**Hand-over note: folding quadcopter development kit**

I visited a university flight lab and two firms that write drone software. They want an open four-rotor aircraft that folds for transport, on which they can mount and change their own equipment. We expect to sell 500 a year.

What they need:
- Size class 650 mm, measured diagonally between rotor axes. Empty mass under 2.4 kg without battery.
- It lifts 4.3 kg of battery and payload together.
- Their packs are six-cell lithium polymer, 22.2 V, with an XT60 plug good for 60 A. Full throttle is therefore about 1,330 W. Packs measure up to 170 x 60 x 50 mm.
- Half an hour of hover on a 10 Ah pack (1.2 kg) with no payload.
- Folded, propellers on, it fits a case of 600 x 600 x 500 mm inside. One person folds it without tools.
- Their cameras clamp to two 10 mm round tubes at 60 mm centres.
- A companion computer of up to 0.5 kg, with M2.5 holes on 58 x 86 or 49 x 58 mm.
- Their autopilot is 102 x 52 mm. The satellite receiver, 50 mm across, holds a compass and must sit well away from power leads.
- They try other motors, with M3 holes on circles from 16 to 25 mm.
- 180 mm of clear height under the middle when it stands on level ground.
- A light at each rotor, to tell nose from tail.
- A damaged arm is changed in the field with hex keys.
- It flies in dry weather and lands on grass and gravel.

We machine, route, saw, print and assemble in house. Our usual suppliers cover sheet metal, castings, mouldings, rubber, composites, surface treatment, circuit boards and catalogue parts.

---

**What the rotors must lift**

I design for 2.2 kg empty. With 4.3 kg aboard the aircraft takes off at 6.5 kg, or 64 N. The pack gives 60 A, so each motor gets 15 A, or 333 W.

The 650 mm diagonal puts neighbouring rotor axes 460 mm apart. I weigh four propellers:
- **17 inch (432 mm):** the discs clear each other by only 28 mm, and, seen from above, the receiver ahead of the body by about 12 mm.
- **13 inch (330 mm):** hover power rises by 406/330, or 23%, and the half hour is lost.
- **15 inch (381 mm):** 79 mm between discs and 37 mm to the receiver, but hover power rises by 406/381, or 7%, to 365 W. That is 16.4 A, and 8 / 16.4 = 0.49 h misses the half hour before the electronics take anything.
- **16 inch (406 mm):** 54 mm between discs and about 25 mm to the receiver, again seen from above. I take this one.

At 3.4 kg, with the 10 Ah pack, each rotor carries 8.34 N. The air moves through the disc at √(8.34 / (2 x 1.225 x 0.129)) = 5.1 m/s, which is 43 W ideal. At 50% overall efficiency, four rotors draw 342 W, or 15.4 A. Using 80% of the pack gives 8 / 15.4 = 0.52 h.

A bought 330 rpm/V outrunner drives each propeller directly. Full thrust of about 20 N needs 0.49 N m at 5,400 rpm, and the motor is rated at 0.7 N m. Two ball bearings carry its shaft.

**Which way the arms fold**

Each hinge sits 110 mm from the centre, and the rotor 215 mm further out. Folding flat beside the body fails, because neighbouring hinges are only 156 mm apart and all the arms lie at one height. Front and rear arms would collide.

Folding down uses the height that the legs need anyway. The hinge pin is 305.5 mm above the floor, so a hanging rotor axis is at 90.5 mm. The propellers must be parked nearly level. At 16 degrees off, neighbouring tips pass one above the other, and the lowest stays about 28 mm off the floor.

**A hinge without play**

Thrust puts 20 N x 0.215 m = 4.3 N m on the hinge. A latch pin needs clearance, and 0.1 mm of play over the joint's 19 mm height becomes 1.1 mm at the motor. I use a union nut instead. An M28 x 1.5 collar draws a flange on the arm's socket against the hinge root. It leaves its thread in less than five turns by hand and slides back 18 mm in all.

The 4 mm pin sits 6.5 mm below the arm's axis, so thrust closes the faces above it. The pin takes 4.3 / 0.019 = 226 N in double shear, or 9 MPa. A greased O-ring drags on the collar against shaking loose. Two polyurethane washers brake the fold.

Root and socket are 7075 aluminium, turned and then milled. The collar is 6061.

**Two plates for the arm loads**

At the middle of its root each arm brings 20 N x 0.236 m = 4.7 N m. One 2 mm plate would see about 236 MPa over a 30 mm strip, more than phenolic laminate bears in bending. Two plates, 32 mm apart between mid-planes, turn the moment into 147 N in the plane of each. The roots are the spacers, and the 30 mm bay between the plates holds the power wiring.

The plates are 160 mm square with cut corners, routed from 2 mm phenolic laminate. Routing needs no tooling per outline and suits 500 sets a year.

**Arms and motor mounts**

The arm is a phenolic laminate tube, 20 x 1 mm and 215 mm long, sawn from stock. At the socket's mouth the moment is 20 N x 169 mm = 3.4 N m. Over a section modulus of 270 mm³ that gives 12.5 MPa. An aluminium tube of this size would add about 17 g an arm.

A clamp ring closes the slit socket on the tube. At the other end, two milled halves squeeze a slit sleeve. A dowel at each end sets the motor upright. The upper half has slots for M3 on circles of 16 to 25 mm, so other motors fit.

**Battery, payload rails and legs**

The battery plate hangs on 90 mm standoffs. Take off 22 mm for the rail hangers and 3 mm for the pad, and 65 mm remains for a 50 mm pack with its straps. The same plate, turned over, is the upper deck.

Two 10 mm tubes at 60 mm centres run in rubber grommets under the bottom plate. While wet from fitting, the rubber holds a tube with only about 40 N. So each tube carries three slit aluminium stop collars, too large to pass a hanger: one ahead of the platform, one ahead of the body's hangers and one behind them. An M2.5 screw clamps each from below. A platform ahead of the body carries the computer and an 8 mm mast. The receiver's foot is 405 mm above the floor, about 76 mm above the top plate that closes the wiring bay.

Vertical legs would stand 123 mm apart. Leaning out 17 degrees, they put the skids 298 mm apart, which resists tipping on rough ground. Each 16 x 1 mm leg is held at the bottom plate and again at the battery plate. For a landing at three times the weight, one leg takes 96 N at a 53 mm lever below its brace: 5.1 N m, or 31 MPa.

Leg sockets, skid tees and rail hangers are moulded in glass-filled nylon. Each aircraft has 2 leg sockets, 4 tee halves and 8 hangers, and each piece would take more than one machining set-up.

**Power and signals through the hinge**

With the speed controllers in the bay, three motor leads would cross each hinge. I put each controller in its arm tube, under the propeller's wash. Two supply leads, a signal lead and a lamp lead then pass an 11.5 mm bore above the hinge tongue, which also lets their XT30 plug through. Loose turns in the tube give the slack for folding.

The battery lead runs through a power module to a distribution board. Each controller is set to 15 A. A milky dome at each arm's end covers the board for a colour LED.

**Building and repairing it**

Each arm is assembled and wired aside. Hangers, power board and undercarriage go on the bottom plate, then the arms are screwed in and their power leads plugged up in the open bay. The top plate closes it. Skids, rails, platform and stop collars, autopilot and upper deck follow, and propellers come last. To change an arm, undo the 16 upper root screws and lift the top plate, pull one XT30 and two servo plugs, and undo the arm's four lower root screws.

**Check against the brief**

- 650 mm class: met, 650 mm.
- Empty mass under 2.4 kg: likely, at an estimated 2.26 kg, but not yet shown. The pieces come to 2.17 kg, and the leads add roughly 0.09 kg, nearly half of it in the arms' supply leads. That is 60 g above the 2.2 kg design figure, so the first kit must be weighed.
- 4.3 kg lift: met in steady flight with the load centred, 80 N against 64 N. That is only 1.25 times the weight, enough for calm flying, but a gust could bring it down. For a ratio of 1.6, keep take-off mass to 5.1 kg. The manual must make that the limit in any wind, which leaves only about 2.8 kg for battery and payload. The full load in wind stays open: it needs packs, plug and power module for more than 60 A, or the customers' word that 2.8 kg will do, which we don't have.
- 60 A, 1,330 W: met, 4 x 15 A x 22.2 V = 1,332 W. The electronics draw a little more, so the autopilot throttles back when the total reaches 60 A. How hot the controllers get in their closed tubes is still to be measured; if too hot, the tubes need vents.
- Pack size: met, 65 mm of height for 50 mm, and 65 mm inside the straps for 60 mm. A 170 mm pack overhangs its plate freely by 21 mm at each end.
- Half-hour hover: likely to be narrowly missed, and to be tested. Over half an hour, 8 Ah gives 16 A, or 355 W. The rotors draw 342 W at the design figure, but 342 x (3.46 / 3.4)^1.5 = 351 W at the estimated mass. Autopilot, receiver and radio are rated at 9 W together. That makes 360 W, or 16.2 A, and 8 / 16.2 = 0.49 h before the lamps take anything. So 60 g must come off the kit, first from the milled hinge roots and motor mounts. Even then only 4 W remains for the lamps, and the hover must be timed with them lit.
- Folded size: met, about 525 x 525 x 423 mm for 600 x 600 x 500 mm, with the propellers parked by hand as described. Nothing locks them there, so each needs a clip or strap for the journey.
- Folding without tools: to be tested. The washers may let a released arm sink slowly.
- Camera tubes: met, 10 mm at 60 mm. Only rubber grips them, by an estimated 190 N dry but 40 N while wet from fitting, so they must dry before flight. The six stop collars are there to keep tubes and platform from sliding out, wet or dry.
- Computer: both hole patterns are there, but the mast stands in the middle of the same platform. The rail hangers reach 22 mm down, so the computer hangs below them, face down, on four 25 mm spacers that are to come in the box but aren't in the model yet. That fit, and the 0.5 kg load on the rail grip, are to be tested.
- Autopilot and receiver: both fit. Compass disturbance is to be tested. The round mast has no key, so the receiver is aimed by eye.
- Motor circles: met, 16 to 25 mm, with M3 button heads. On the smallest circle they clear the sleeve by only about 0.2 mm, so taller cap heads do not fit there.
- Clear height: met, 201 mm under the straps for 180 mm.
- Lights: each arm's end has a lamp board and dome, but the LED isn't drawn yet and must be chosen to suit the 4 W above. We set the autopilot to colour nose and tail differently before the kit leaves us.
- Arm change with hex keys: to be tested in the field.
- Grass and gravel: to be tested on both skids. A hard landing on one skid's end isn't covered yet: three times the full weight there would put about 430 MPa on the 10 x 1 mm skid tube and 170 MPa on the leg, more than phenolic laminate bears. Both need stronger tubes, for example of carbon fibre, before that landing is tried.
- Dry weather: met. The electronics are open, so rain is excluded.

The battery lead has no fuse or switch, since either could stop the rotors in flight. Pulling the plug isolates the aircraft.

Next, all before release:
1. Fold the aircraft with its propellers on, and time the hover.
2. Measure the full thrust at 60 A, and the controllers' temperature.
3. Pull on a wet tube until its stop collars take the load.
4. Weigh the first kit, and take off what it has above 2.2 kg.

design.py (build123d, millimetres) builds the pieces and their assembly, and ends with product, the parts list, where each made piece names the folder of its shop programs. Part 1 of 3:

FILE: design.py
"""Folding quadcopter development kit. The nose is at -x."""
from functools import cache
from math import cos, radians, sin, sqrt, tan

from build123d import *


# ---- Screws and holes
M3, M3_CLEAR, M3_CORE, M3_SINK = 3, 3.2, 2.5, 6.7
M25, M25_CLEAR, M25_CORE, M25_SINK = 2.5, 2.7, 2.05, 5.6
EDGE = 0.4  # broken edges and lead-ins
GRIP_PLAY = 0.05  # of a tube in its clamp before the screws are drawn up
DRAFT = 1

# ---- Body
PLATE_T = 2
CENTRE, CENTRE_CORNER = 160, 20
BAY = 30  # between the centre plates
BAY_FLOOR = 297
DECK_L, DECK_W, DECK_CORNER = 128, 120, 10
POST_AT, POST_D, POST_TAP = 52, 5, 8
UPPER_POST, LOWER_POST = 50, 90
BELLY = BAY_FLOOR - PLATE_T
ROOF = BAY_FLOOR + BAY + PLATE_T
DECK_Z = ROOF + UPPER_POST
TRAY_TOP = BELLY - LOWER_POST
TRAY_Z = TRAY_TOP - PLATE_T
STRAP_SLOT = (27, 3)
DECK_SLOTS = [(32.5, 5), (46.5, 21.5), (36, 33.5), (32.5, 50)]
DECK_WINDOW, DECK_WINDOW_AT = (10, 17), 56
DECK_SMALL_HOLES = [(29, 21.5), (29, 43), (43, 29), (60, 37)]
DECK_SPARE_HOLE = (13.5, 51)
TOP_SLOT, TOP_SLOT_AT = (30, 10), 67.5
TOP_SMALL_HOLES = [(29, 22.5), (50, 22.5), (29, 43), (43, 29), (50, 37), (60, 37), (0, 53), (20, 53), (0, 73), (20, 73)]
ROOT_WINDOW = (7, 10)
BOTTOM_SLOT, BOTTOM_SLOT_AT = (15, 8), (68, 16)
BOTTOM_PORT = [(42, 10), (42, -10), (64, -5), (64, 5)]

# ---- Arms; a size named _AT is measured along the arm from the aircraft's centre
ARM_ANGLES = [135, 315, 225, 45]  # motors 1 to 4
ARM_Z = BAY_FLOOR + BAY / 2
WHEELBASE = 650
MOTOR_AT = WHEELBASE / 2
ARM_D, ARM_L, TUBE_WALL = 20, 215, 1
ROOT_AT, ROOT_BLOCK = 79, 20
ROOT_SCREWS = (12, 22)  # pitch along and across the arm
ROOT_TAP, ROOT_CHAMFER = 7, 1
ROOT_SIDE_HOLE, ROOT_UPRIGHT_HOLE = 16, 12
ROOT_BORE, ROOT_BORE_L = 18, 24
LOCK_THREAD, LOCK_PITCH = 28, 1.5
RELIEF_D, RELIEF_W, THREAD_END = 25.6, 2.5, 29
NOSE_D, ROOT_L = 26.3, 39
WIRE_BORE, WIRE_UP, WIRE_PAST = 11.5, 4, 0.5  # the leads and their XT30 plug pass over the hinge's tongue
PIN_D, PIN_L, PIN_BACK, PIN_DROP = 4, 18, 8, 6.5
PIN_PRESS, PIN_RUN, PIN_SPOT = 3.98, 4.1, 5
TONGUE_W, TONGUE_R = 8, 4
BRAKE_D, BRAKE_BORE, BRAKE_T, BRAKE_SQUEEZE = 8, 4.2, 1, 0.15  # a friction washer on each side of the tongue; the pair brakes the fold with 0.55 N m
FORK_W, FORK_ROUND, FORK_CORNER = TONGUE_W + 2 * (BRAKE_T - BRAKE_SQUEEZE), PIN_BACK + 0.5, 2.1
LEDGE_DROPS, LEDGE_RISE = (9.3, 12.5), 0.4  # the folded tongue's stop in the fork
BUTT_AT = ROOT_AT + ROOT_L
PIN_AT = BUTT_AT - PIN_BACK
FOLD = 90
SOCKET_D, SOCKET_L, FLANGE_L, SOCKET_FLOOR = 24, 38, 5, 6
O_RING, O_GROOVE, O_GROOVE_D = (26, 1.5), (0.2, 2.2), 28.9  # in the collar, from the butt face; squeezed 13% on the flange
O_LEAD, O_LEAD_ANGLE = 0.3, 20  # the flange's lead-in for the O-ring
KEY_D, KEY_L, KEY_PRESS, KEY_SLIP, KEY_CLEAR = 2.5, 6, 2.48, 2.55, 3  # a dowel at each end of the tube sets the motor upright
SOCKET_KEY, MOUNT_KEY, NOTCH_L = 9, -13, 4.6  # from the butt face, from the motor's axis, and into the tube's end
SLIT_W, SLIT_L = 2, 24
COLLAR_AT, COLLAR_D, COLLAR_L = 101, 33, 24.5
COLLAR_THREAD_L, COLLAR_GROOVE_D, COLLAR_GROOVE_W = 8, 28.4, 3
COLLAR_BORE, COLLAR_LIP = NOSE_D + 0.1, SOCKET_D + 0.2
COLLAR_CHAMFERS = (0.6, 1)
COLLAR_TRAVEL = 18
FLUTES, FLUTE_D, FLUTE_DEPTH, FLUTE_LS = 16, 6, 0.9, (14.5, 10.5)
RING_AT, RING_D, RING_L = COLLAR_AT + COLLAR_L + COLLAR_TRAVEL, 28.5, 10.5
EAR_W, EAR_DROP, EAR_ROUND, RING_SLIT = 9, 18.5, 2.2, 1.2
RING_SCREW_DROP, RING_SCREW_PITCH, RING_SEAT_DROP = 15.3, 5, 12.6
TUBE_AT = BUTT_AT + SOCKET_FLOOR
GRIP_DISC_D, GRIP_DISC_T, GRIP_DISC_BORE, GRIP_DISC_SLIT = ROOT_BORE + 0.6, 5, 7, 2.5
ESC, ESC_CAP, ESC_AT = (35, 17.7, 5), (16, 8), 290  # the speed controller lies in the tube, under the propeller's wash
ESC_GRIP, ESC_NOTCH, ESC_NOTCH_R = 0.5, 2.8, 7.5  # its rubber seat
BULLET, BULLET_D, BULLET_LS, BULLET_PITCH = (3.5, 6), 4.6, (9, 7), 5  # the pin, the socket on the controller, and the plug in its heat-shrink
BULLET_AT, BULLET_LEAF, BULLET_CROWN = ESC_AT + ESC[0] / 2 + BULLET_LS[0], 0.6, 1

# ---- Motor mounts, lamps, motors and propellers
MOUNT_L, MOUNT_W, MOUNT_H, MOUNT_GAP, MOUNT_ROUND = 35, 31.4, 14, 0.3, 2.8
MOUNT_BORE, WAIST, WAIST_R = 22, 10.6, 15
MOUNT_WINDOW = (10, 4.2)
MOUNT_SCREWS, MOUNT_NOTCH, MOUNT_NOTCH_R, MOUNT_NOTCH_DEPTH = (29.4, 26), (11.9, 10.2), 2.6, 3.5
MOUNT_CENTRE_HOLE, MOUNT_CENTRE_EDGE, MOUNT_SEAT, MOUNT_SEAT_W = 8, 0.8, 12, 6.2
MOTOR_PATTERN = (16, 25)  # bolt circles of the standard motor faces
SLEEVE_OUT, SLEEVE_COLLAR, SLEEVE_FLANGE, SLEEVE_SLIT = 7, 23.5, (25.5, 3), 1.5
SLEEVE_AT = MOTOR_AT - MOUNT_L / 2 - SLEEVE_OUT
SLEEVE_L = TUBE_AT + ARM_L - SLEEVE_AT
DOME_D, DOME_RIM, DOME_RISE, DOME_WALL, DOME_SPIGOT = 24, 2.5, 6, 1.5, 3.2
DOME_SEAT_D, DOME_SEAT_L, DOME_ROOM = 19.4, 1.4, 18
DOME_PORT, DOME_PORT_ROUND, DOME_PORT_FLOOR = 7.6, 1.2, 4.5
LAMP_D, LAMP_T, LAMP_FLAT = 19.2, 1, 3.4
LAMP_SOCKET, LAMP_SOCKET_Y, LAMP_SOCKET_WALL = (7.9, 4.5, 6), -4.9, 0.5  # JST PH, three poles, on the board's back
LAMP_PINS, LAMP_PIN_Y, LAMP_PLUG_OUT = (2, 0.75), -5.45, 2  # pitch and hole
DOME_AT = MOTOR_AT + MOUNT_L / 2
MOTOR_D, MOTOR_H, SHAFT_D = 44.8, 34.5, 4
STATOR_D, STATOR_H, STATOR_Z, STATOR_SLOTS, MAGNETS, AIR_GAP = 40, 14, 9, 18, 24, 0.4
BEARING_D, BEARING_W, BEARING_ZS, MOTOR_TUBE_D = 11, 4, (2, 20), 14
CAN_Z, CAN_TOP, SPOKES, BELL_HUB = 7, 24.5, 6, 19
MOTOR_LEAD_Z = 3
PROP_D, PROP_HUB_D, PROP_HUB_H, PROP_SCREWS = 406, 21, 3.5, 12
PROP_ANGLES = [56, 39, 132, 136]
PROP_HANDS = [1, 1, -1, -1]  # 1 turns anticlockwise
# Blade stations: radius, leading edge ahead, trailing edge behind, height of each, thickness
BLADE = [(0, 12.5, 12.5, 1.7, 1.7, 3.2), (11, 12, 12, 1.8, 1.7, 3.2), (22, 12, 12, 6, 2, 3.2), (35, 14, 16, 11.5, 2, 3), (55, 14, 21.5, 14, 2.5, 2.8),
         (80, 13.5, 23, 13.5, 3.5, 2.5), (120, 12.5, 18, 11.5, 5.5, 2), (155, 11, 12.5, 10, 6.5, 1.6), (180, 9, 8, 9.5, 7.5, 1.2), (PROP_D / 2, 5, 6.5, 9, 8, 0.8)]
WASHER_D, WASHER_T, WASHER_SPOT = 20, 2, (4, 0.3)

# ---- Landing gear; a size named _DOWN is measured along the leg from the bottom plate
LEG_D, LEG_LEAN, LEG_Y, LEG_SCREWS = 16, 17, 61.5, 27
FOAM_D, FOAM_L, FOAM_SEGMENTS, FOAM_GROOVE = 19, 130, 9, (1.5, 1.5)
SKID_D, SKID_L, FOAM_BORE = 10, 312, 9
SKID_DOWN = (BELLY - FOAM_D / 2) / cos(radians(LEG_LEAN))
LEG_TOP_DOWN, TEE_FLOOR = 4, 6.5
LEG_L = round(SKID_DOWN - TEE_FLOOR - LEG_TOP_DOWN - 0.3, 1)
LEG_FLANGE, LEG_FLANGE_T, LEG_CUP_D, LEG_CUP_L, LEG_CUP_PORT = 35, 4, 21.5, 21, 14
LEG_RIB_T, LEG_EAR, LEG_PINCH, LEG_SLIT, LEG_WEB, INSERT_D = 2.5, (12, 19), (13.8, 16.5), 2, 2, 4
LEG_FLANGE_IN, LEG_NUT_SLOT = 1.4, (5.1, 2)  # the flange's extra width round its inner inserts, and the slot that holds the pinch nut
LEG_LEAD, LEG_RIM = 0.6, 1  # the lead-in of socket and brace, and the chamfer round the socket's mouth
BRACE_DOWN = (BELLY - TRAY_Z) / cos(radians(LEG_LEAN))
BRACE_D, BRACE_L, BRACE_T, BRACE_W, BRACE_STEP, BRACE_ROOT, BRACE_ROUND = 19.5, 20, 4.5, 27, 3, 12, 3.2
BRACE_SCREW, BRACE_END = (10, 56), 51  # the screws' place and the tab's end on the battery plate
BRACE_EAR, BRACE_EAR_H, BRACE_PINCH = (8, 16.3), 7, 13.3
BRACE_SLIT, BRACE_SAW_D, BRACE_SAW_AT = 1.2, 40, (-12.5, -26)
TEE_L, TEE_H, TEE_CUP_D, TEE_BAR_D, TEE_GAP = 36, 27, 20, 14.5, 0.25
TEE_EAR, TEE_EAR_T, TEE_SCREW, TEE_NUT_FLATS, TEE_SPOT_Z = (32, 8), 3.3, (12.8, 23), 5.2, 6.5
CAP_D, CAP_L, CAP_END, CAP_BORE = 12, 9, 1.5, 9.4

# ---- Rails, platform and mast
RAIL_D, RAIL_L, RAIL_PITCH, RAIL_DROP, RAIL_SHIFT = 10, 346, 60, 12, 5
HANGER_X, HANGER_T, HANGER_D, HANGER_BORE, HANGER_SCREWS = 49, 6, 19.5, 14, 14
HANGER_PILOT, HANGER_PILOT_L, HANGER_CORE, HANGER_CORE_L = 2, 6.8, (7, 3), 3.5
GROMMET_D, GROMMET_L = 17, 11
GROMMET_BORE, GROMMET_LEAD = 9.5, 0.6  # its grip holds rails and platform, and the stop collars catch them if it slips; the rails go in wetted with alcohol
STOP_D, STOP_L, STOP_EAR, STOP_PINCH, STOP_SLIT = GROMMET_D, 6, (13, 8), 10, 1
STOP_XS = (-161, -68, 68)  # ahead of the platform, and ahead of and behind the body's hangers, where a key reaches past the battery plate
PLATFORM_X, PLATFORM, PLATFORM_ROUND, PLATFORM_HANGERS = -125, (65, 93), 4, 35
PLATFORM_NOTCH, PLATFORM_NOTCH_R, PLATFORM_EYE, PLATFORM_SIGHT = (19, 20), 6, 10, 5
PLATFORM_RAYS = (11.5, 19.5)
PLATFORM_HOLES = [(29, 43), (24.5, 41), (29, 13.5), (24.5, 17)]
MAST_D, MAST_L = 8, 98
MAST_CUP_D, MAST_GRIP = 10.4, 16
MAST_EAR, MAST_EAR_OUT, MAST_EAR_ROUND = (6, 5.6), 10.6, 2.6
MAST_SLIT, MAST_SAW_D, MAST_SAW_OUT = 1, 20, 13.5
FOOT_SCREW_R, FOOT_LEG_W, FOOT_T, FOOT_H, FOOT_EAR_AT, FOOT_TURN = 16, 7, 3, 20, 4, 45
SEAT_D, SEAT_T, SEAT_H, SEAT_EAR_AT = 32, 2, 21, 7.5
MAST_Z = BAY_FLOOR + FOOT_H - MAST_GRIP
SEAT_Z = MAST_Z + MAST_L - MAST_GRIP
PUCK_D, PUCK_H, PUCK_GIRTH = 50, 14.5, 5.5
PUCK_LIGHT, PUCK_LIGHTS, PUCK_BOOT = (2.4, 1.2), [(19.5, 11), (21.8, 10), (23.8, 7.8)], (6, 4, 1.3)

# ---- Battery bay and electronics
PAD, PAD_T, PAD_ROUND = (100, 30.5), 3, 2
STRAP_W, STRAP_T, STRAP_X, STRAP_RISE = 20, 1.5, 34, 57
TAPE_T, TAPE = 1, (24, 15)  # double-sided foam tape
PILOT, PILOT_X, PILOT_H, PILOT_RAIL = (102, 52.4), 2, 12, (14, 16.7)
MODULE, MODULE_X, SIDE_PORT_AT, PILOT_SEAM = (38.8, 31.8, 14.6), 0, (13, 8), (1.2, 0.4)
PORT, PORT_XS, PORT_YS = (4.6, 10, 4), (-46, -38.5, -31, -23.5), (-18, -6, 6, 18)
POWER_PORT_X, POWER_PORT_Y = 32.3, 9
SERVO_PLUG, SERVO_WAY = (14, 2.5, 7.8), 2.54  # three-pole servo plugs on a 2.54 grid
SERVO_WINDOW, SERVO_DEPTH, SERVO_PITCH, SERVO_PIN = (10.3, 8), 8, 11.4, (6, 0.64)
RADIO, RADIO_PLACE = (53, 28, 11), (-13, 44)
AERIAL_L, AERIAL_LEAN, AERIAL_ELBOW, AERIAL_Y = 88, 7, 26, -2
PDB, PDB_T, PDB_ROUND, PDB_SCREWS, SPACER_H = (64, 48), 1.6, 3, (55, 39), 4
XT30, XT30_NOSE, XT30_OUT = (10, 10.2, 5.2), 5, 5.5
XT30_X, XT30_Y = 13, 7.5  # the arms' outlets, with a finger's room between them, and the two at the front
XT60, XT60_NOSE, XT60_OUT = (18, 15.6, 8.2), 8, 6.4
XT_GRIP, XT_WALL = 8, 0.8
XT_POLES = ((-1, "red"), (1, "black"))  # with a socket's mouth at +x, plus lies at -y, and minus at +y on the plug's bevelled side
PLUG_GRIP = 0.03
XT30_PINS, XT60_PINS = (14, 5, 1.9), (16.35, 7.2, 2.7)  # XT30PW and XT60PW: behind the mouth, pitch, hole
SENSOR, SENSOR_PLACE, SENSOR_PORT = (25, 25, 10), (32, 52), (-7, 6)
CONVERTER, CONVERTER_CAP, CONVERTER_PLACE = (38, 19, 7), (16, 11), (13, -LEG_Y)
MAIN_D, MAIN_SLEEVE_D, MAIN_BEND = 4.5, 5.5, 14  # the battery's leads, 12 AWG
TIE_W, TIE_T, TIE_HEAD, LEAD_TIE_Y = 2.5, 1, (4.5, 4.5, 3.5), 73
PLUG_Y, PLUG_DROP = CENTRE / 2 + MAIN_BEND, 28  # the battery plug hangs free over the right edge, its mouth this far under the bay's floor

CMIN = (Align.CENTER, Align.CENTER, Align.MIN)
CMAX = (Align.CENTER, Align.CENTER, Align.MAX)


def quad(*points):
    """Each point with its mirror images about both axes."""
    return sorted({(sx * x + 0.0, sy * y + 0.0) for x, y in points for sx in (1, -1) for sy in (1, -1)})


def grid(pitch):
    return quad((pitch[0] / 2, pitch[1] / 2))


def polar(r, angle):
    return r * cos(radians(angle)), r * sin(radians(angle))


def on_arm(angle, along, across):
    return along * cos(radians(angle)) - across * sin(radians(angle)), along * sin(radians(angle)) + across * cos(radians(angle))


def along_x(outline):
    """The half section of a turned piece from (x, diameter) corners."""
    with BuildSketch() as section:
        Polygon(*[(x, d / 2) for x, d in outline], align=None)
    return section.sketch


def along_z(outline):
    """The same about z, from (z, diameter) corners."""
    with BuildSketch(Plane.XZ) as section:
        Polygon(*[(d / 2, z) for z, d in outline], align=None)
    return section.sketch


ROOT_MID = ROOT_AT + ROOT_BLOCK / 2
ROOT_HOLES = [on_arm(a, ROOT_MID + u, v) for a in ARM_ANGLES for u, v in grid(ROOT_SCREWS)]
POSTS = quad((POST_AT, POST_AT))
LEG_HOLES = quad((LEG_SCREWS / 2, LEG_Y - LEG_SCREWS / 2), (LEG_SCREWS / 2, LEG_Y + LEG_SCREWS / 2))
HANGER_YS = ((RAIL_PITCH - HANGER_SCREWS) / 2, (RAIL_PITCH + HANGER_SCREWS) / 2)
BODY_HANGER_HOLES = quad(*[(HANGER_X, y) for y in HANGER_YS])
PLATFORM_HANGER_HOLES = quad(*[(PLATFORM_HANGERS / 2, y) for y in HANGER_YS])
MOTOR_HOLES = [polar(MOTOR_PATTERN[1] / 2, 45 + 90 * k) for k in range(4)]
PROP_HOLES = quad((PROP_SCREWS / 2, 0))
FOOT_HOLES = [polar(FOOT_SCREW_R, 90 * k) for k in range(4)]
MODULE_TIE, LEAD_TIE = (SENSOR[0], TAPE_T + SENSOR[2]), (2 * MAIN_SLEEVE_D, MAIN_SLEEVE_D)  # what each cable tie holds down
TIE_HOLES = [(SENSOR_PLACE[0] + s * (held[0] + TIE_T) / 2, y) for held, y in ((MODULE_TIE, SENSOR_PLACE[1]), (LEAD_TIE, LEAD_TIE_Y)) for s in (1, -1)]
TUBE_KEY, SLEEVE_KEY = MOTOR_AT + MOUNT_KEY - TUBE_AT, MOTOR_AT + MOUNT_KEY - SLEEVE_AT


# ---------------------------------------------------------------- plates and tubes
def centre_blank():
    """What both centre plates share: the outline, the roots' holes and windows, and the standoffs' holes."""
    with BuildSketch() as blank:
        Rectangle(CENTRE, CENTRE)
        chamfer(blank.vertices(), CENTRE_CORNER)
        fillet(blank.vertices(), 3)
        with Locations(*ROOT_HOLES, *POSTS):
            Circle(M3_CLEAR / 2, mode=Mode.SUBTRACT)
        with PolarLocations(ROOT_MID, 4, 45):
            RectangleRounded(*ROOT_WINDOW, 1.2, mode=Mode.SUBTRACT)
    return blank.sketch


def make_top_plate():
    with BuildPart() as plate:
        with BuildSketch():
            add(centre_blank())
            with Locations(*quad((TOP_SLOT_AT, 0))):
                SlotOverall(*TOP_SLOT, rotation=90, mode=Mode.SUBTRACT)
            with Locations(*quad(*TOP_SMALL_HOLES)):
                Circle(M25_CLEAR / 2, mode=Mode.SUBTRACT)
            with Locations(*LEG_HOLES):
                Circle(M3_CLEAR / 2, mode=Mode.SUBTRACT)
        extrude(amount=PLATE_T)
    return plate.part


def make_bottom_plate():
    with BuildSketch() as port:
        Polygon(*BOTTOM_PORT, align=None)
        fillet(port.vertices(), 4)
    with BuildPart() as plate:
        with BuildSketch():
            add(centre_blank())
            with Locations(*LEG_HOLES, *grid(PDB_SCREWS), *TIE_HOLES):
                Circle(M3_CLEAR / 2, mode=Mode.SUBTRACT)
            with Locations(*BODY_HANGER_HOLES):
                Circle(M25_CLEAR / 2, mode=Mode.SUBTRACT)
            with Locations(*quad((0, LEG_Y))):
                Circle(LEG_D / 2, mode=Mode.SUBTRACT)
            with Locations(*quad(BOTTOM_SLOT_AT)):
                SlotOverall(*BOTTOM_SLOT, rotation=90, mode=Mode.SUBTRACT)
            with PolarLocations(0, 2):
                add(port.sketch, mode=Mode.SUBTRACT)
        extrude(amount=PLATE_T)
    return plate.part


def make_deck():
    """The upper deck; turned over, it is the battery plate."""
    with BuildPart() as deck:
        with BuildSketch() as outline:
            Rectangle(DECK_L, DECK_W)
            chamfer(outline.vertices(), DECK_CORNER)
            fillet(outline.vertices(), 2)
            with Locations(*quad(*DECK_SLOTS)):
                SlotOverall(*STRAP_SLOT, mode=Mode.SUBTRACT)
            with Locations(*quad((DECK_WINDOW_AT, 0))):
                RectangleRounded(*DECK_WINDOW, 1.2, mode=Mode.SUBTRACT)
            with Locations(*quad(*DECK_SMALL_HOLES)):
                Circle(M25_CLEAR / 2, mode=Mode.SUBTRACT)
            with Locations(*quad(DECK_SPARE_HOLE, BRACE_SCREW)):
                Circle(M3_CLEAR / 2, mode=Mode.SUBTRACT)
        extrude(amount=PLATE_T)
        with Locations(*[(x, y, PLATE_T) for x, y in POSTS]):
            CounterSinkHole(M3_CLEAR / 2, M3_SINK / 2, counter_sink_angle=90)
    return deck.part


def make_platform():
    with BuildPart() as platform:
        with BuildSketch() as outline:
            Rectangle(*PLATFORM)
            with Locations(*quad((0, PLATFORM[1] / 2))):
                RectangleRounded(PLATFORM_NOTCH[0], 2 * PLATFORM_NOTCH[1], PLATFORM_NOTCH_R, mode=Mode.SUBTRACT)
            fillet([v for v in outline.vertices() if abs(v.Y) > PLATFORM[1] / 2 - 0.1], PLATFORM_ROUND)
            Circle(PLATFORM_EYE / 2, mode=Mode.SUBTRACT)
            with PolarLocations(sum(PLATFORM_RAYS) / 2, 8):
                SlotCenterToCenter(PLATFORM_RAYS[1] - PLATFORM_RAYS[0], M3_CLEAR, mode=Mode.SUBTRACT)
            with Locations(*quad(*PLATFORM_HOLES)):
                Circle(M25_CLEAR / 2, mode=Mode.SUBTRACT)
            with Locations(*grid((PLATFORM_HANGERS, RAIL_PITCH))):
                Circle(PLATFORM_SIGHT / 2, mode=Mode.SUBTRACT)
        extrude(amount=PLATE_T)
        with Locations(*[(x, y, PLATE_T) for x, y in PLATFORM_HANGER_HOLES]):
            CounterSinkHole(M25_CLEAR / 2, M25_SINK / 2, counter_sink_angle=90)
    return platform.part


def carbon_tube(d, length):
    with BuildPart() as tube:
        with BuildSketch():
            Circle(d / 2)
            Circle(d / 2 - TUBE_WALL, mode=Mode.SUBTRACT)
        extrude(amount=length)
    return tube.part


def make_arm_tube():
    """A notch for the socket's dowel, on the underside (+x), and a hole in line with it for the mount's."""
    with BuildPart() as tube:
        add(carbon_tube(ARM_D, ARM_L))
        with BuildSketch(Plane.YZ):
            SlotOverall(2 * NOTCH_L, KEY_SLIP, rotation=90)
        extrude(amount=ARM_D, mode=Mode.SUBTRACT)
        with Locations((0, 0, TUBE_KEY)):
            Cylinder(KEY_SLIP / 2, 2 * ARM_D, rotation=(0, 90, 0), mode=Mode.SUBTRACT)
    return tube.part


def make_leg_tube():
    return carbon_tube(LEG_D, LEG_L)


def make_rail():
    return carbon_tube(RAIL_D, RAIL_L)


def make_mast():
    return carbon_tube(MAST_D, MAST_L)


def make_skid_tube():
    with BuildPart() as skid:
        add(carbon_tube(SKID_D, SKID_L))
        with Locations((0, 0, SKID_L / 2)):
            Cylinder(M25_CLEAR / 2, 2 * SKID_D, rotation=(0, 90, 0), mode=Mode.SUBTRACT)
    return skid.part


def standoff(length):
    with BuildPart() as post:
        Cylinder(POST_D / 2, length, align=CMIN)
        chamfer(post.edges().filter_by(GeomType.CIRCLE), EDGE / 2)
        for end in (Plane.XY.offset(length), Plane((0, 0, 0), z_dir=(0, 0, -1))):
            with Locations(end):
                Hole(M3 / 2, POST_TAP)
                Hole(M3_CORE / 2, POST_TAP + 1.5)
    return post.part


def make_upper_standoff():
    return standoff(UPPER_POST)


def make_lower_standoff():
    return standoff(LOWER_POST)


# ---------------------------------------------------------------- folding joint, along x
ROOT_PIN = (ROOT_L - PIN_BACK, -PIN_DROP)
FORK_FROM = ROOT_PIN[0] - TONGUE_R
ROOT_CORNER_D = BAY * sqrt(2)
ROOT_OUTSIDE = [(ROOT_L, NOSE_D - 2 * EDGE), (ROOT_L - EDGE, NOSE_D), (THREAD_END, NOSE_D), (THREAD_END - (LOCK_THREAD - NOSE_D) / 2, LOCK_THREAD),
                (ROOT_BLOCK + RELIEF_W, LOCK_THREAD), (ROOT_BLOCK + RELIEF_W, RELIEF_D), (ROOT_BLOCK, RELIEF_D),
                (ROOT_BLOCK, ROOT_CORNER_D - 2 * ROOT_CHAMFER), (ROOT_BLOCK - 2 * ROOT_CHAMFER, ROOT_CORNER_D + 2 * ROOT_CHAMFER)]


def wire_way(length):
    """The leads' bore from x = 0, with its mouth broken."""
    with BuildPart() as bore:
        revolve(along_x([(0, 0), (0, WIRE_BORE + 2 * EDGE), (EDGE, WIRE_BORE), (length, WIRE_BORE), (length, 0)]), Axis.X)
    return bore.part


def make_hinge_root():
    """A block that spaces the centre plates, with the collar's thread and a forked nose.

    Thrust closes the butt faces above the pin; folded, the tongue lies on a ledge in the fork's floor."""
    under, (ledge_top, ledge_foot) = -PIN_DROP - PIN_BACK, LEDGE_DROPS
    with BuildPart() as root:
        Box(ROOT_L, BAY, BAY, align=(Align.MIN, Align.CENTER, Align.CENTER))
        revolve(along_x([*ROOT_OUTSIDE, (0, ROOT_OUTSIDE[-1][1]), (0, ROOT_BORE + 2 * EDGE), (EDGE, ROOT_BORE), (ROOT_BORE_L, ROOT_BORE), (ROOT_BORE_L, 0), (ROOT_L, 0)]),
                Axis.X, mode=Mode.INTERSECT)
        with Locations(Pos(ROOT_L, 0, WIRE_UP) * Rot(0, 0, 180)):
            add(wire_way(ROOT_L - ROOT_BORE_L + WIRE_PAST), mode=Mode.SUBTRACT)
        with Locations((ROOT_BLOCK / 2, 0, 0)):
            Cylinder(ROOT_UPRIGHT_HOLE / 2, BAY, mode=Mode.SUBTRACT)
        for side in (1, -1):
            with Locations(Plane((ROOT_BLOCK / 2, side * BAY / 2, 0), z_dir=(0, side, 0))):
                CounterSinkHole(ROOT_SIDE_HOLE / 2, ROOT_SIDE_HOLE / 2 + EDGE, BAY / 2, 90)
            with Locations(Plane((ROOT_BLOCK / 2, 0, side * BAY / 2), x_dir=(1, 0, 0), z_dir=(0, 0, side))), Locations(*grid(ROOT_SCREWS)):
                Hole(M3 / 2, ROOT_TAP)
                Hole(M3_CORE / 2, BAY / 2)
        with Locations((FORK_FROM, 0, WIRE_UP)):
            Box(ROOT_L, FORK_W, BAY, align=(Align.MIN, Align.CENTER, Align.MAX), mode=Mode.SUBTRACT)
        with BuildSketch(Plane.YZ.offset(FORK_FROM - LEDGE_RISE)):
            with Locations((0, -ledge_top)):
                RectangleRounded(FORK_W, ledge_top + WIRE_UP, FORK_CORNER, align=(Align.CENTER, Align.MIN))
            with Locations((0, -ledge_foot)):
                Rectangle(BAY, BAY / 2, align=(Align.CENTER, Align.MAX))
        extrude(amount=ROOT_L, mode=Mode.SUBTRACT)
        with BuildSketch(Plane.XZ):
            with BuildLine():
                FilletPolyline((FORK_FROM, under), (ROOT_L, under), (ROOT_L, 0), radius=FORK_ROUND)
                Polyline((ROOT_L, 0), (ROOT_L + 1, 0), (ROOT_L + 1, -BAY / 2), (FORK_FROM, -BAY / 2), (FORK_FROM, under))
            make_face()
            with Locations(ROOT_PIN):
                Circle(PIN_PRESS / 2)
        extrude(amount=BAY / 2, both=True, mode=Mode.SUBTRACT)
        with BuildSketch(Plane.XZ.offset(PIN_L / 2)):
            with Locations(ROOT_PIN):
                Circle(PIN_SPOT / 2)
        extrude(amount=BAY / 2, mode=Mode.SUBTRACT)
    return root.part


SOCKET_OUTSIDE = [(SOCKET_L, SOCKET_D - 2 * EDGE), (SOCKET_L - EDGE, SOCKET_D), (FLANGE_L, SOCKET_D), (FLANGE_L, NOSE_D - 2 * O_LEAD),
                  (FLANGE_L - O_LEAD / tan(radians(O_LEAD_ANGLE)), NOSE_D)]
SOCKET_INSIDE = [(SOCKET_L, ARM_D + GRIP_PLAY + 2 * EDGE), (SOCKET_L - EDGE, ARM_D + GRIP_PLAY), (SOCKET_FLOOR, ARM_D + GRIP_PLAY), (SOCKET_FLOOR, 0)]


def make_arm_socket():
    """The tube's slit socket, with the flange for the collar and the hinge's tongue; x = 0 is the butt face."""
    with BuildPart() as socket:
        revolve(along_x([*SOCKET_OUTSIDE, (0, NOSE_D), (0, 0), *SOCKET_INSIDE[::-1]]), Axis.X)
        with Locations((0, 0, WIRE_UP)):
            add(wire_way(SOCKET_FLOOR), mode=Mode.SUBTRACT)
        with BuildPart() as tongue:
            with Locations((-PIN_BACK, 0, -PIN_DROP)):
                Cylinder(TONGUE_R, TONGUE_W, rotation=(90, 0, 0))
                chamfer(tongue.edges().filter_by(GeomType.CIRCLE), EDGE)
                Box(PIN_BACK, TONGUE_W, 2 * TONGUE_R, align=(Align.MIN, Align.CENTER, Align.CENTER))
                Cylinder(PIN_RUN / 2, TONGUE_W, rotation=(90, 0, 0), mode=Mode.SUBTRACT)
        with Locations((SOCKET_KEY, 0, 0)):
            Cylinder(KEY_PRESS / 2, SOCKET_D, align=CMAX, mode=Mode.SUBTRACT)
        for plane in (Plane.XY, Plane.XZ):
            with BuildSketch(plane):
                with Locations((SOCKET_L, 0)):
                    SlotOverall(2 * SLIT_L, SLIT_W)
            extrude(amount=SOCKET_D, both=True, mode=Mode.SUBTRACT)
    return socket.part


COLLAR_SEAT = BUTT_AT + FLANGE_L - COLLAR_AT
COLLAR_O_GROOVE = [BUTT_AT + x - COLLAR_AT for x in O_GROOVE]
FLUTE_R = (COLLAR_D + FLUTE_D) / 2 - FLUTE_DEPTH


def make_lock_collar():
    """A union nut: its lip draws the socket's flange against the root's nose, and it covers the pin's ends.

    Its greased O-ring drags on the plain flange through the last two turns, and hangs free of the socket when the collar is back."""
    (small, large), (near, far) = COLLAR_CHAMFERS, COLLAR_O_GROOVE
    groove_end = COLLAR_THREAD_L + COLLAR_GROOVE_W
    with BuildPart() as collar:
        revolve(along_x([(0, COLLAR_D - 2 * small), (small, COLLAR_D), (COLLAR_L - large, COLLAR_D), (COLLAR_L, COLLAR_D - 2 * large),
                         (COLLAR_L, COLLAR_LIP), (COLLAR_SEAT, COLLAR_LIP), (COLLAR_SEAT, COLLAR_BORE),
                         (far, COLLAR_BORE), (far, O_GROOVE_D), (near, O_GROOVE_D), (near, COLLAR_BORE), (groove_end, COLLAR_BORE), (groove_end, COLLAR_GROOVE_D),
                         (COLLAR_THREAD_L, COLLAR_GROOVE_D), (COLLAR_THREAD_L, LOCK_THREAD), (0, LOCK_THREAD)]), Axis.X)
        for k, length in enumerate(FLUTE_LS):
            with Locations(Plane.YZ.offset(COLLAR_L - length)), PolarLocations(FLUTE_R, FLUTES // 2, k * 360 / FLUTES):
                Cylinder(FLUTE_D / 2, length, align=CMIN, mode=Mode.SUBTRACT)
                Sphere(FLUTE_D / 2, mode=Mode.SUBTRACT)
    return collar.part


def make_lead_relief():
    """A slit rubber disc. It is opened over the arm's sleeved leads once they are threaded, and pressed to the floor of the root's bore."""
    with BuildPart() as relief:
        with BuildSketch():
            Circle(GRIP_DISC_D / 2)
            with Locations((0, WIRE_UP)):
                Circle(GRIP_DISC_BORE / 2, mode=Mode.SUBTRACT)
                Rectangle(GRIP_DISC_SLIT, GRIP_DISC_D, align=(Align.CENTER, Align.MIN), mode=Mode.SUBTRACT)
        extrude(amount=GRIP_DISC_T)
    return relief.part


def make_controller_seat():
    """A rubber disc on the speed controller's capacitor; it holds the controller in the tube, with a lead laid in each notch."""
    with BuildPart() as seat:
        with BuildSketch():
            Circle(GRIP_DISC_D / 2)
            Circle((ESC_CAP[1] - ESC_GRIP) / 2, mode=Mode.SUBTRACT)
            with PolarLocations(ESC_NOTCH_R + ESC_NOTCH, 4):
                SlotCenterToCenter(2 * ESC_NOTCH, ESC_NOTCH, mode=Mode.SUBTRACT)
        extrude(amount=GRIP_DISC_T)
    return seat.part


def ring_outline():
    with BuildSketch() as outline:
        Circle(RING_D / 2)
        Rectangle(EAR_W, EAR_DROP, align=(Align.CENTER, Align.MAX))
        fillet([v for v in outline.vertices() if v.Y < -RING_D / 4], EAR_ROUND)
    return outline.sketch


RING_SCREW_XS = ((RING_L - RING_SCREW_PITCH) / 2, (RING_L + RING_SCREW_PITCH) / 2)


def make_clamp_ring():
    with BuildPart() as ring:
        with BuildSketch(Plane.YZ):
            add(ring_outline())
            Circle((SOCKET_D + GRIP_PLAY) / 2, mode=Mode.SUBTRACT)
            Rectangle(RING_SLIT, EAR_DROP, align=(Align.CENTER, Align.MAX), mode=Mode.SUBTRACT)
        extrude(amount=RING_L)
        with Locations((0, EAR_W / 2, -RING_SEAT_DROP)):
            Box(RING_L, EAR_W, EAR_DROP, align=(Align.MIN, Align.MIN, Align.MAX), mode=Mode.SUBTRACT)
        for d, way in ((M25_CLEAR, -1), (M25, 1)):
            with BuildSketch(Plane.XZ):
                with Locations(*[(x, -RING_SCREW_DROP) for x in RING_SCREW_XS]):
                    Circle(d / 2)
            extrude(amount=way * EAR_W, mode=Mode.SUBTRACT)
    return ring.part


# ---------------------------------------------------------------- arm tip
def mount_outline():
    with BuildSketch() as outline:
        RectangleRounded(MOUNT_L, MOUNT_W, MOUNT_ROUND)
        with Locations(*quad((0, WAIST + WAIST_R))):
            Circle(WAIST_R, mode=Mode.SUBTRACT)
    return outline.sketch


def mount_half(screw_hole):
    """Half a motor mount, above the tube's axis."""
    with BuildPart() as half:
        with BuildSketch(Plane.XY.offset(MOUNT_GAP)):
            add(mount_outline())
            with Locations(*grid(MOUNT_SCREWS)):
                Circle(screw_hole / 2, mode=Mode.SUBTRACT)
        extrude(amount=MOUNT_H - MOUNT_GAP)
        with Locations((0, 0, MOUNT_H)):
            CounterSinkHole(MOUNT_CENTRE_HOLE / 2, MOUNT_CENTRE_HOLE / 2 + MOUNT_CENTRE_EDGE, counter_sink_angle=90)
        Cylinder((MOUNT_BORE + GRIP_PLAY) / 2, MOUNT_L, rotation=(0, 90, 0), mode=Mode.SUBTRACT)
        Box(MOUNT_WINDOW[0], MOUNT_W, 2 * MOUNT_WINDOW[1], mode=Mode.SUBTRACT)
        with BuildSketch(Plane.XY.offset(MOUNT_H)):
            with Locations(*quad((MOUNT_NOTCH[0] + 10, MOUNT_NOTCH[1] + 10))):
                RectangleRounded(20, 20, MOUNT_NOTCH_R)
        extrude(amount=-MOUNT_NOTCH_DEPTH, mode=Mode.SUBTRACT)
    return half.part


def make_mount_top():
    small, large = MOTOR_PATTERN
    with BuildPart() as top:
        add(mount_half(M25))
        for width, height in ((M3_CLEAR, MOUNT_H), (MOUNT_SEAT_W, MOUNT_SEAT)):
            with BuildSketch():
                with PolarLocations((small + large) / 4, 4, 45):
                    SlotCenterToCenter((large - small) / 2, width)
            extrude(amount=height, mode=Mode.SUBTRACT)
        with Locations((MOUNT_KEY, 0, MOUNT_H)):
            Hole(KEY_PRESS / 2)
    return top.part


def make_mount_cap():
    return mount_half(M25_CLEAR)


SLEEVE_OUTSIDE = [(SLEEVE_L, MOUNT_BORE - EDGE), (SLEEVE_L - EDGE / 2, MOUNT_BORE), (SLEEVE_OUT, MOUNT_BORE), (SLEEVE_OUT, SLEEVE_FLANGE[0]),
                  (SLEEVE_OUT - SLEEVE_FLANGE[1], SLEEVE_FLANGE[0]), (SLEEVE_OUT - SLEEVE_FLANGE[1], SLEEVE_COLLAR), (EDGE, SLEEVE_COLLAR), (0, SLEEVE_COLLAR - 2 * EDGE)]


def make_mount_sleeve():
    """A reducing sleeve between tube and mount, slit underneath; the mount's dowel passes through it."""
    bore = ARM_D + GRIP_PLAY
    with BuildPart() as sleeve:
        revolve(along_x([*SLEEVE_OUTSIDE, (0, bore + 2 * EDGE), (EDGE, bore), (SLEEVE_L, bore)]), Axis.X)
        Box(SLEEVE_L, SLEEVE_SLIT, ARM_D, align=(Align.MIN, Align.CENTER, Align.MAX), mode=Mode.SUBTRACT)
        with Locations((SLEEVE_KEY, 0, 0)):
            Hole(KEY_CLEAR / 2)
    return sleeve.part


def dome_room():
    """The hollow of the lamp dome: the board's seat and the room over the LED."""
    lean = tan(radians(DRAFT))
    seat, crown = DOME_SEAT_L - DOME_SPIGOT, DOME_RIM + DOME_RISE - DOME_WALL
    with BuildPart() as room:
        with BuildSketch(Plane.XZ):
            with BuildLine():
                Polyline((0, crown), (0, -DOME_SPIGOT), (DOME_SEAT_D / 2, -DOME_SPIGOT), (DOME_SEAT_D / 2, seat), (DOME_ROOM / 2, seat), (DOME_ROOM / 2 - 5 * lean, DOME_RIM + 1))
                TangentArc((0, crown), (DOME_ROOM / 2 - 5 * lean, DOME_RIM + 1), tangent=(1, 0))
            make_face()
        revolve(axis=Axis.Z)
    return room.part


def make_lamp_dome():
    """A milky dome; its spigot sits in the mount, and the motor's leads lie in its open notch, so that it comes off without them."""
    spigot, crown, rim = MOUNT_BORE / 2 - 0.1, DOME_RIM + DOME_RISE, DOME_D / 2 - DOME_RIM * tan(radians(DRAFT))
    with BuildPart() as dome:
        with BuildSketch(Plane.XZ):
            with BuildLine():
                Polyline((0, crown), (0, -DOME_SPIGOT), (spigot - DOME_SPIGOT * tan(radians(DRAFT)), -DOME_SPIGOT), (spigot, 0), (DOME_D / 2, 0), (rim, DOME_RIM))
                TangentArc((0, crown), (rim, DOME_RIM), tangent=(1, 0))
            make_face()
        revolve(axis=Axis.Z)
        add(dome_room(), mode=Mode.SUBTRACT)
        with BuildSketch():
            with Locations((0, DOME_PORT_FLOOR)):
                RectangleRounded(DOME_PORT, DOME_D / 2, DOME_PORT_ROUND, align=(Align.CENTER, Align.MIN))
        extrude(amount=crown, both=True, taper=-DRAFT, mode=Mode.SUBTRACT)
    return dome.part


def make_lamp_board():
    with BuildPart() as board:
        with BuildSketch():
            Circle(LAMP_D / 2)
            with Locations((0, LAMP_FLAT)):
                Rectangle(LAMP_D, LAMP_D, align=(Align.CENTER, Align.MIN), mode=Mode.SUBTRACT)
            with Locations((0, LAMP_PIN_Y)), GridLocations(LAMP_PINS[0], 0, 3, 1):
                Circle(LAMP_PINS[1] / 2, mode=Mode.SUBTRACT)
        extrude(amount=LAMP_T)
    return board.part


def make_prop_washer():
    with BuildPart() as washer:
        Cylinder(WASHER_D / 2, WASHER_T, align=CMIN)
        chamfer(washer.edges().sort_by(Axis.Z)[-1], EDGE)
        with Locations((0, 0, WASHER_T)):
            Hole(WASHER_SPOT[0] / 2, WASHER_SPOT[1])
        with Locations(*PROP_HOLES):
            Hole(M3_CLEAR / 2)
    return washer.part

# ---------------------------------------------------------------- motor and propellers (bought); z = 0 is the motor's foot
def make_motor_base():
    top = BEARING_ZS[1] + BEARING_W
    with BuildPart() as base:
        revolve(along_z([(0, BEARING_D), (0, 34), (3, MOTOR_D - 2), (4, MOTOR_D), (CAN_Z - 0.6, MOTOR_D), (CAN_Z - 0.6, MOTOR_D - 3), (5, MOTOR_D - 4), (5, MOTOR_TUBE_D + 3),
                         (STATOR_Z, MOTOR_TUBE_D + 3), (STATOR_Z, MOTOR_TUBE_D), (top, MOTOR_TUBE_D), (top, BEARING_D), (BEARING_ZS[1], BEARING_D), (BEARING_ZS[1], BEARING_D - 1.5),
                         (BEARING_ZS[0] + BEARING_W, BEARING_D - 1.5), (BEARING_ZS[0] + BEARING_W, BEARING_D)]), Axis.Z)
        with PolarLocations(14, 4):
            Cylinder(4, 10, mode=Mode.SUBTRACT)
        with Locations((MOTOR_D / 2, 0, MOTOR_LEAD_Z - 1)):
            Box(16, 9, 5.5, mode=Mode.SUBTRACT)
        with Locations(*MOTOR_HOLES):
            Cylinder(M3 / 2, 5, align=CMIN, mode=Mode.SUBTRACT)
    return base.part


@cache
def make_motor_stator():
    with BuildPart() as stator:
        with BuildSketch(Plane.XY.offset(STATOR_Z)):
            Circle(STATOR_D / 2)
            Circle(STATOR_D / 2 - 1.2, mode=Mode.SUBTRACT)
            with PolarLocations(STATOR_D / 2, STATOR_SLOTS, 180 / STATOR_SLOTS):
                Rectangle(4, 1.6, mode=Mode.SUBTRACT)
            with PolarLocations(14, STATOR_SLOTS):
                Rectangle(10.4, 1.6)
            Circle(10)
            Circle(MOTOR_TUBE_D / 2, mode=Mode.SUBTRACT)
        extrude(amount=STATOR_H)
    return stator.part


def make_motor_winding():
    """Eighteen coils, joined by their ring of connections."""
    middle = STATOR_Z + STATOR_H / 2
    with BuildPart() as coil:
        for r, height, width in ((10.4, STATOR_H + 4, 3.2), (18.4, STATOR_H + 5.6, 5.8)):
            with BuildSketch(Plane.YZ.offset(r)):
                with Locations((0, middle)):
                    SlotOverall(height, width, rotation=90)
                    Rectangle(1.6, STATOR_H, mode=Mode.SUBTRACT)
        loft()
    with BuildPart() as winding:
        with PolarLocations(0, STATOR_SLOTS):
            add(coil.part)
        revolve(along_z([(STATOR_Z - 1, 20), (STATOR_Z - 1, 24), (STATOR_Z - 0.2, 24), (STATOR_Z - 0.2, 20)]), Axis.Z)
    return winding.part


def make_motor_bearing():
    with BuildPart() as bearing:
        Cylinder(BEARING_D / 2, BEARING_W, align=CMIN)
        Hole(SHAFT_D / 2)
    return bearing.part


def make_motor_rotor():
    """The steel flux ring with its magnets."""
    inner = STATOR_D / 2 + AIR_GAP
    with BuildPart() as rotor:
        with BuildSketch(Plane.XY.offset(CAN_Z)):
            Circle(MOTOR_D / 2)
            Circle(MOTOR_D / 2 - 0.8, mode=Mode.SUBTRACT)
        extrude(amount=CAN_TOP - CAN_Z)
        with BuildSketch(Plane.XY.offset(STATOR_Z)):
            with PolarLocations(inner, MAGNETS):
                Rectangle(1.4, 4.2, align=(Align.MIN, Align.CENTER))
        extrude(amount=STATOR_H)
    return rotor.part


def make_motor_bell():
    """The spoked top, whose hub carries the propeller."""
    with BuildSketch() as window:
        Polygon((10.2, -3.2), (21, -9.3), (21, 9.3), (10.2, 3.2), align=None)
        Circle(MOTOR_D / 2 - 1.6, mode=Mode.INTERSECT)
    with BuildPart() as bell:
        revolve(along_z([(CAN_TOP, MOTOR_D), (CAN_TOP + 2, MOTOR_D), (CAN_TOP + 5, MOTOR_D - 6), (MOTOR_H - 2, BELL_HUB), (MOTOR_H, BELL_HUB), (MOTOR_H, SHAFT_D),
                         (BEARING_ZS[1] + BEARING_W, SHAFT_D), (BEARING_ZS[1] + BEARING_W, 5.6), (CAN_TOP + 2, 8), (CAN_TOP + 3.5, 8), (CAN_TOP + 3.5, BELL_HUB - 1),
                         (CAN_TOP + 5.5, BELL_HUB + 2), (CAN_TOP + 3, MOTOR_D - 8), (CAN_TOP, MOTOR_D - 3.4)]), Axis.Z)
        with BuildSketch():
            with PolarLocations(0, SPOKES):
                add(window.sketch)
        extrude(amount=MOTOR_H, mode=Mode.SUBTRACT)
        with Locations(*PROP_HOLES):
            Cylinder(M3 / 2, MOTOR_H, align=CMIN, mode=Mode.SUBTRACT)
    return bell.part


def make_motor_shaft():
    """The shaft with the clip under its lower bearing."""
    clip, tip = BEARING_ZS[0], MOTOR_H + PROP_HUB_H - 0.5
    with BuildPart() as shaft:
        revolve(along_z([(0.4, 0), (0.4, SHAFT_D), (clip - 0.6, SHAFT_D), (clip - 0.6, 6), (clip, 6), (clip, SHAFT_D), (tip - EDGE, SHAFT_D), (tip, SHAFT_D - 2 * EDGE), (tip, 0)]), Axis.Z)
    return shaft.part


def blade_section(hand, r, lead, trail, lead_z, trail_z, thickness):
    """A cambered section across the blade at radius r."""
    camber = min(max(r - 13, 0) / 25, 1) * 0.05 * (lead + trail)
    stations = [(0, 0), (0.05, 0.55), (0.3, 1), (0.65, 0.8), (0.92, 0.35), (1, 0)]
    with BuildSketch(Plane.YZ.offset(r)) as section:
        with BuildLine():
            for face in (0.5, -0.5):
                Spline(*[(hand * (lead - (lead + trail) * s), lead_z + (trail_z - lead_z) * s + 4 * camber * s * (1 - s) + face * t * thickness) for s, t in stations])
        make_face()
    return section.sketch


def propeller(hand):
    with BuildPart() as blade:
        loft([blade_section(hand, *station) for station in BLADE])
        split(bisect_by=Plane.XY, keep=Keep.TOP)
    with BuildPart() as prop:
        Cylinder(PROP_HUB_D / 2, PROP_HUB_H, align=CMIN)
        with PolarLocations(0, 2):
            add(blade.part)
        with Locations((0, 0, PROP_HUB_H)):
            Cylinder(WASHER_D / 2 + 0.2, WASHER_T, align=CMIN, mode=Mode.SUBTRACT)
        Hole(SHAFT_D / 2 + 0.02)
        with Locations(*PROP_HOLES):
            Hole(M3_CLEAR / 2)
    return prop.part


def make_propeller_ccw():
    return propeller(1)


def make_propeller_cw():
    return propeller(-1)


# ---------------------------------------------------------------- landing gear; z runs up the leg, +y is outboard
LEVEL = Rot(-LEG_LEAN, 0, 0)  # a level plane, seen from the leg


def tube_seat(d, mouth, depth, lead):
    """A clamp's bore for a tube, upward from its mouth, with a lead-in."""
    bore = d + GRIP_PLAY
    with BuildPart() as seat:
        revolve(along_z([(mouth, 0), (mouth, bore + 2 * lead), (mouth + lead, bore), (mouth + depth, bore), (mouth + depth, 0)]), Axis.Z)
    return seat.part


def leg_socket_moulding():
    """A flanged cup under the bottom plate, slit on its inner side; z = 0 is where the leg's axis meets the plate."""
    (ear_w, ear_out), (nut_w, nut_depth) = LEG_EAR, LEG_NUT_SLOT
    top, under = Plane(LEVEL), Plane(LEVEL).offset(-LEG_FLANGE_T)
    with BuildPart() as socket:
        with BuildSketch(Plane.XY.offset(-10)):
            with Locations((0, 0.6 - LEG_FLANGE_IN / 2)):
                RectangleRounded(LEG_FLANGE - 0.3, LEG_FLANGE * cos(radians(LEG_LEAN)) + 0.6 + LEG_FLANGE_IN, 3)
        extrude(amount=20, taper=-DRAFT)
        split(bisect_by=under, keep=Keep.TOP)
        with BuildPart() as cup:
            with BuildSketch(Plane.XY.offset(-LEG_CUP_L)):
                Circle(LEG_CUP_D / 2 - 0.2)
            extrude(amount=LEG_CUP_L + 6, taper=-DRAFT)
            chamfer(cup.edges().sort_by(Axis.Z)[0], LEG_RIM)
        with BuildSketch(Plane.XY.offset(-LEG_CUP_L)):
            Rectangle(ear_w, ear_out - 1, align=(Align.CENTER, Align.MAX))
        extrude(amount=LEG_CUP_L + 3, taper=-DRAFT / 2)
        with BuildSketch(Plane.YZ.offset(ear_w / 2 - nut_depth)):
            with Locations((-LEG_PINCH[0], -LEG_PINCH[1])):
                RegularPolygon(nut_w / 2, 6, major_radius=False, rotation=30)
        extrude(amount=2 * nut_depth, mode=Mode.SUBTRACT)
        with BuildSketch(Plane.XY.offset(nut_w / 2 * tan(radians(30)) - LEG_PINCH[1])):
            with Locations((ear_w / 2 - nut_depth, -LEG_PINCH[0])):
                Rectangle(2 * nut_depth, nut_w, align=(Align.MIN, Align.CENTER))
        extrude(amount=-LEG_CUP_L / 2, taper=-DRAFT / 2, mode=Mode.SUBTRACT)
        with BuildSketch(Plane.XY.offset(2 - LEG_CUP_L)):
            Rectangle(LEG_RIB_T - 0.6, LEG_CUP_D / 2, align=(Align.CENTER, Align.MIN))
        with BuildSketch(Plane.XY.offset(-7)):
            Rectangle(LEG_RIB_T, LEG_FLANGE / 2 - 1, align=(Align.CENTER, Align.MIN))
        loft()
        split(bisect_by=top, keep=Keep.BOTTOM)
        with BuildSketch(Plane.XY.offset(-LEG_TOP_DOWN)):
            Circle(LEG_D / 2 - 0.35)
        extrude(amount=-LEG_CUP_L, taper=-DRAFT, mode=Mode.SUBTRACT)
        with BuildSketch(Plane.XY.offset(-LEG_TOP_DOWN)):
            Circle(LEG_CUP_PORT / 2)
        extrude(amount=10, taper=-DRAFT, mode=Mode.SUBTRACT)
        with BuildPart(mode=Mode.SUBTRACT):
            with BuildSketch(Plane.XY.offset(LEG_TOP_DOWN)):
                with Locations((0, -LEG_CUP_PORT / 2 - 0.5)):
                    Rectangle(LEG_SLIT, LEG_FLANGE / 2, align=(Align.CENTER, Align.MAX))
            extrude(amount=-2 * LEG_CUP_L, taper=-DRAFT * 0.6)
            split(bisect_by=top.offset(-LEG_WEB), keep=Keep.BOTTOM)
    return socket.part


def make_leg_socket():
    with BuildPart() as socket:
        add(leg_socket_moulding())
        add(tube_seat(LEG_D, -LEG_CUP_L, LEG_CUP_L - LEG_TOP_DOWN, LEG_LEAD), mode=Mode.SUBTRACT)
        with Locations(Plane(LEVEL)), Locations(*grid((LEG_SCREWS, LEG_SCREWS))):
            Hole(INSERT_D / 2, LEG_FLANGE_T)
        with Locations((0, -LEG_PINCH[0], -LEG_PINCH[1])):
            Cylinder(M25_CLEAR / 2, LEG_FLANGE, rotation=(0, 90, 0), mode=Mode.SUBTRACT)
    return socket.part


BRACE_Y = LEG_Y + BRACE_DOWN * sin(radians(LEG_LEAN))
BRACE_REACH = (BRACE_Y - BRACE_END) * cos(radians(LEG_LEAN))
BRACE_PINCH_Z = BRACE_EAR_H / 2 - BRACE_L


def brace_outline():
    """Sleeve and tab, seen along the leg."""
    with BuildSketch() as outline:
        Polygon((BRACE_D / 2, 0), (-BRACE_D / 2, 0), (-BRACE_W / 2, 12 - BRACE_REACH), (-BRACE_W / 2, -BRACE_REACH), (BRACE_W / 2, -BRACE_REACH), (BRACE_W / 2, 12 - BRACE_REACH), align=None)
        fillet([v for v in outline.vertices() if v.Y < -1], 3)
        Circle(BRACE_D / 2)
    return outline.sketch


def brace_sleeve():
    with BuildSketch() as outline:
        Circle(BRACE_D / 2)
        Rectangle(*BRACE_EAR, align=(Align.CENTER, Align.MAX))
        fillet([v for v in outline.vertices() if -BRACE_D / 2 < v.Y < -1], BRACE_ROUND)
    return outline.sketch


def brace_gap():
    """The gap between ear and tab, seen from the side."""
    with BuildSketch() as gap:
        with Locations((-BRACE_D / 2 - 0.6, -BRACE_STEP)):
            RectangleRounded(BRACE_W, BRACE_L - BRACE_EAR_H - BRACE_STEP, BRACE_ROUND, align=(Align.MAX, Align.MAX))
    return gap.sketch


def make_leg_brace():
    """A slit sleeve on the leg with a tab under the battery plate; z = 0 is where the leg's axis meets that plate's underside."""
    with BuildPart() as brace:
        with BuildSketch(Plane.XY.offset(-BRACE_STEP)):
            add(brace_outline())
        extrude(amount=BRACE_L)
        with BuildSketch(Plane.XY.offset(-BRACE_L)):
            add(brace_sleeve())
        extrude(amount=BRACE_L)
        split(bisect_by=Plane(LEVEL), keep=Keep.BOTTOM)
        with BuildSketch(Plane.YZ):
            add(brace_gap())
        extrude(amount=BRACE_W, both=True, mode=Mode.SUBTRACT)
        with Locations(Plane(LEVEL)), Locations((0, -BRACE_ROOT, -BRACE_T)):
            Box(2 * BRACE_W, BRACE_REACH, BRACE_L, align=(Align.CENTER, Align.MAX, Align.MAX), mode=Mode.SUBTRACT)
        add(tube_seat(LEG_D, -BRACE_L, 2 * BRACE_L, LEG_LEAD), mode=Mode.SUBTRACT)
        with Locations((0, *BRACE_SAW_AT)):
            Cylinder(BRACE_SAW_D / 2, BRACE_SLIT, rotation=(0, 90, 0), mode=Mode.SUBTRACT)
        with Locations(Plane(LEVEL)), Locations(*[(s * BRACE_SCREW[0], BRACE_SCREW[1] - BRACE_Y) for s in (1, -1)]):
            Hole(M3 / 2, BRACE_T)
        for d, way in ((M25_CLEAR, -1), (M25, 1)):
            with BuildSketch(Plane.YZ):
                with Locations((-BRACE_PINCH, BRACE_PINCH_Z)):
                    Circle(d / 2)
            extrude(amount=way * BRACE_D, mode=Mode.SUBTRACT)
    return brace.part


TEE_HOLES = [(-TEE_SCREW[0], TEE_SCREW[1]), TEE_SCREW]


def tee_cup_room():
    """The leg's seat, with a drafted floor."""
    with BuildPart() as room:
        with Locations((0, TEE_H + 3, 0)):
            Cylinder((LEG_D + GRIP_PLAY) / 2, TEE_H, rotation=(90, 0, 0), align=CMIN)
        split(bisect_by=Plane((0, TEE_FLOOR, 0), z_dir=(0, 1, -tan(radians(DRAFT)))), keep=Keep.TOP)
    return room.part


def make_tee_half():
    """Half the tee between leg (along y) and skid (along x); z = 0 is the plane of both axes."""
    with BuildPart() as tee:
        Cylinder(TEE_BAR_D / 2, TEE_L + 2, rotation=(0, 90, 0))
        with BuildSketch():
            Polygon((0, -4.5), (4.5, -4.5), (TEE_CUP_D / 2 - 1.5, 0), (TEE_CUP_D / 2, TEE_FLOOR), (TEE_CUP_D / 2, TEE_H + 1), (0, TEE_H + 1), align=None)
        revolve(axis=Axis.Y)
        with BuildSketch():
            with Locations((0, TEE_SCREW[1])):
                RectangleRounded(*TEE_EAR, 2)
        extrude(amount=TEE_GAP + TEE_EAR_T, taper=DRAFT)
        with BuildSketch(Plane.XY.offset(TEE_GAP)):
            with Locations((0, TEE_H + 0.2)):
                Rectangle(TEE_L, 2 * TEE_H, align=(Align.CENTER, Align.MAX))
        extrude(amount=TEE_CUP_D, taper=DRAFT, mode=Mode.INTERSECT)
        Cylinder((SKID_D + GRIP_PLAY) / 2, 2 * TEE_L, rotation=(0, 90, 0), mode=Mode.SUBTRACT)
        add(tee_cup_room(), mode=Mode.SUBTRACT)
        with Locations((0, 0), *TEE_HOLES):
            Hole(M25_CLEAR / 2)
        with BuildSketch(Plane.XY.offset(TEE_SPOT_Z)):
            RegularPolygon(TEE_NUT_FLATS / 2, 6, major_radius=False)
        extrude(amount=TEE_CUP_D, taper=-DRAFT, mode=Mode.SUBTRACT)
    return tee.part


def make_skid_sleeve():
    width, depth = FOAM_GROOVE
    outline = [(0, FOAM_BORE), (0, FOAM_D - 2), (1, FOAM_D)]
    for k in range(1, FOAM_SEGMENTS):
        z = k * FOAM_L / FOAM_SEGMENTS
        outline += [(z - width / 2 - 0.2, FOAM_D), (z - width / 2 + 0.2, FOAM_D - 2 * depth), (z + width / 2 - 0.2, FOAM_D - 2 * depth), (z + width / 2 + 0.2, FOAM_D)]
    with BuildPart() as sleeve:
        revolve(along_z([*outline, (FOAM_L - 1, FOAM_D), (FOAM_L, FOAM_D - 2), (FOAM_L, FOAM_BORE)]), Axis.Z)
    return sleeve.part


def make_skid_cap():
    with BuildPart() as cap:
        Cylinder(CAP_D / 2, CAP_L, align=CMIN)
        fillet(cap.edges().sort_by(Axis.Z)[-1], CAP_END)
        Cylinder(CAP_BORE / 2, CAP_L - CAP_END, align=CMIN, mode=Mode.SUBTRACT)
    return cap.part
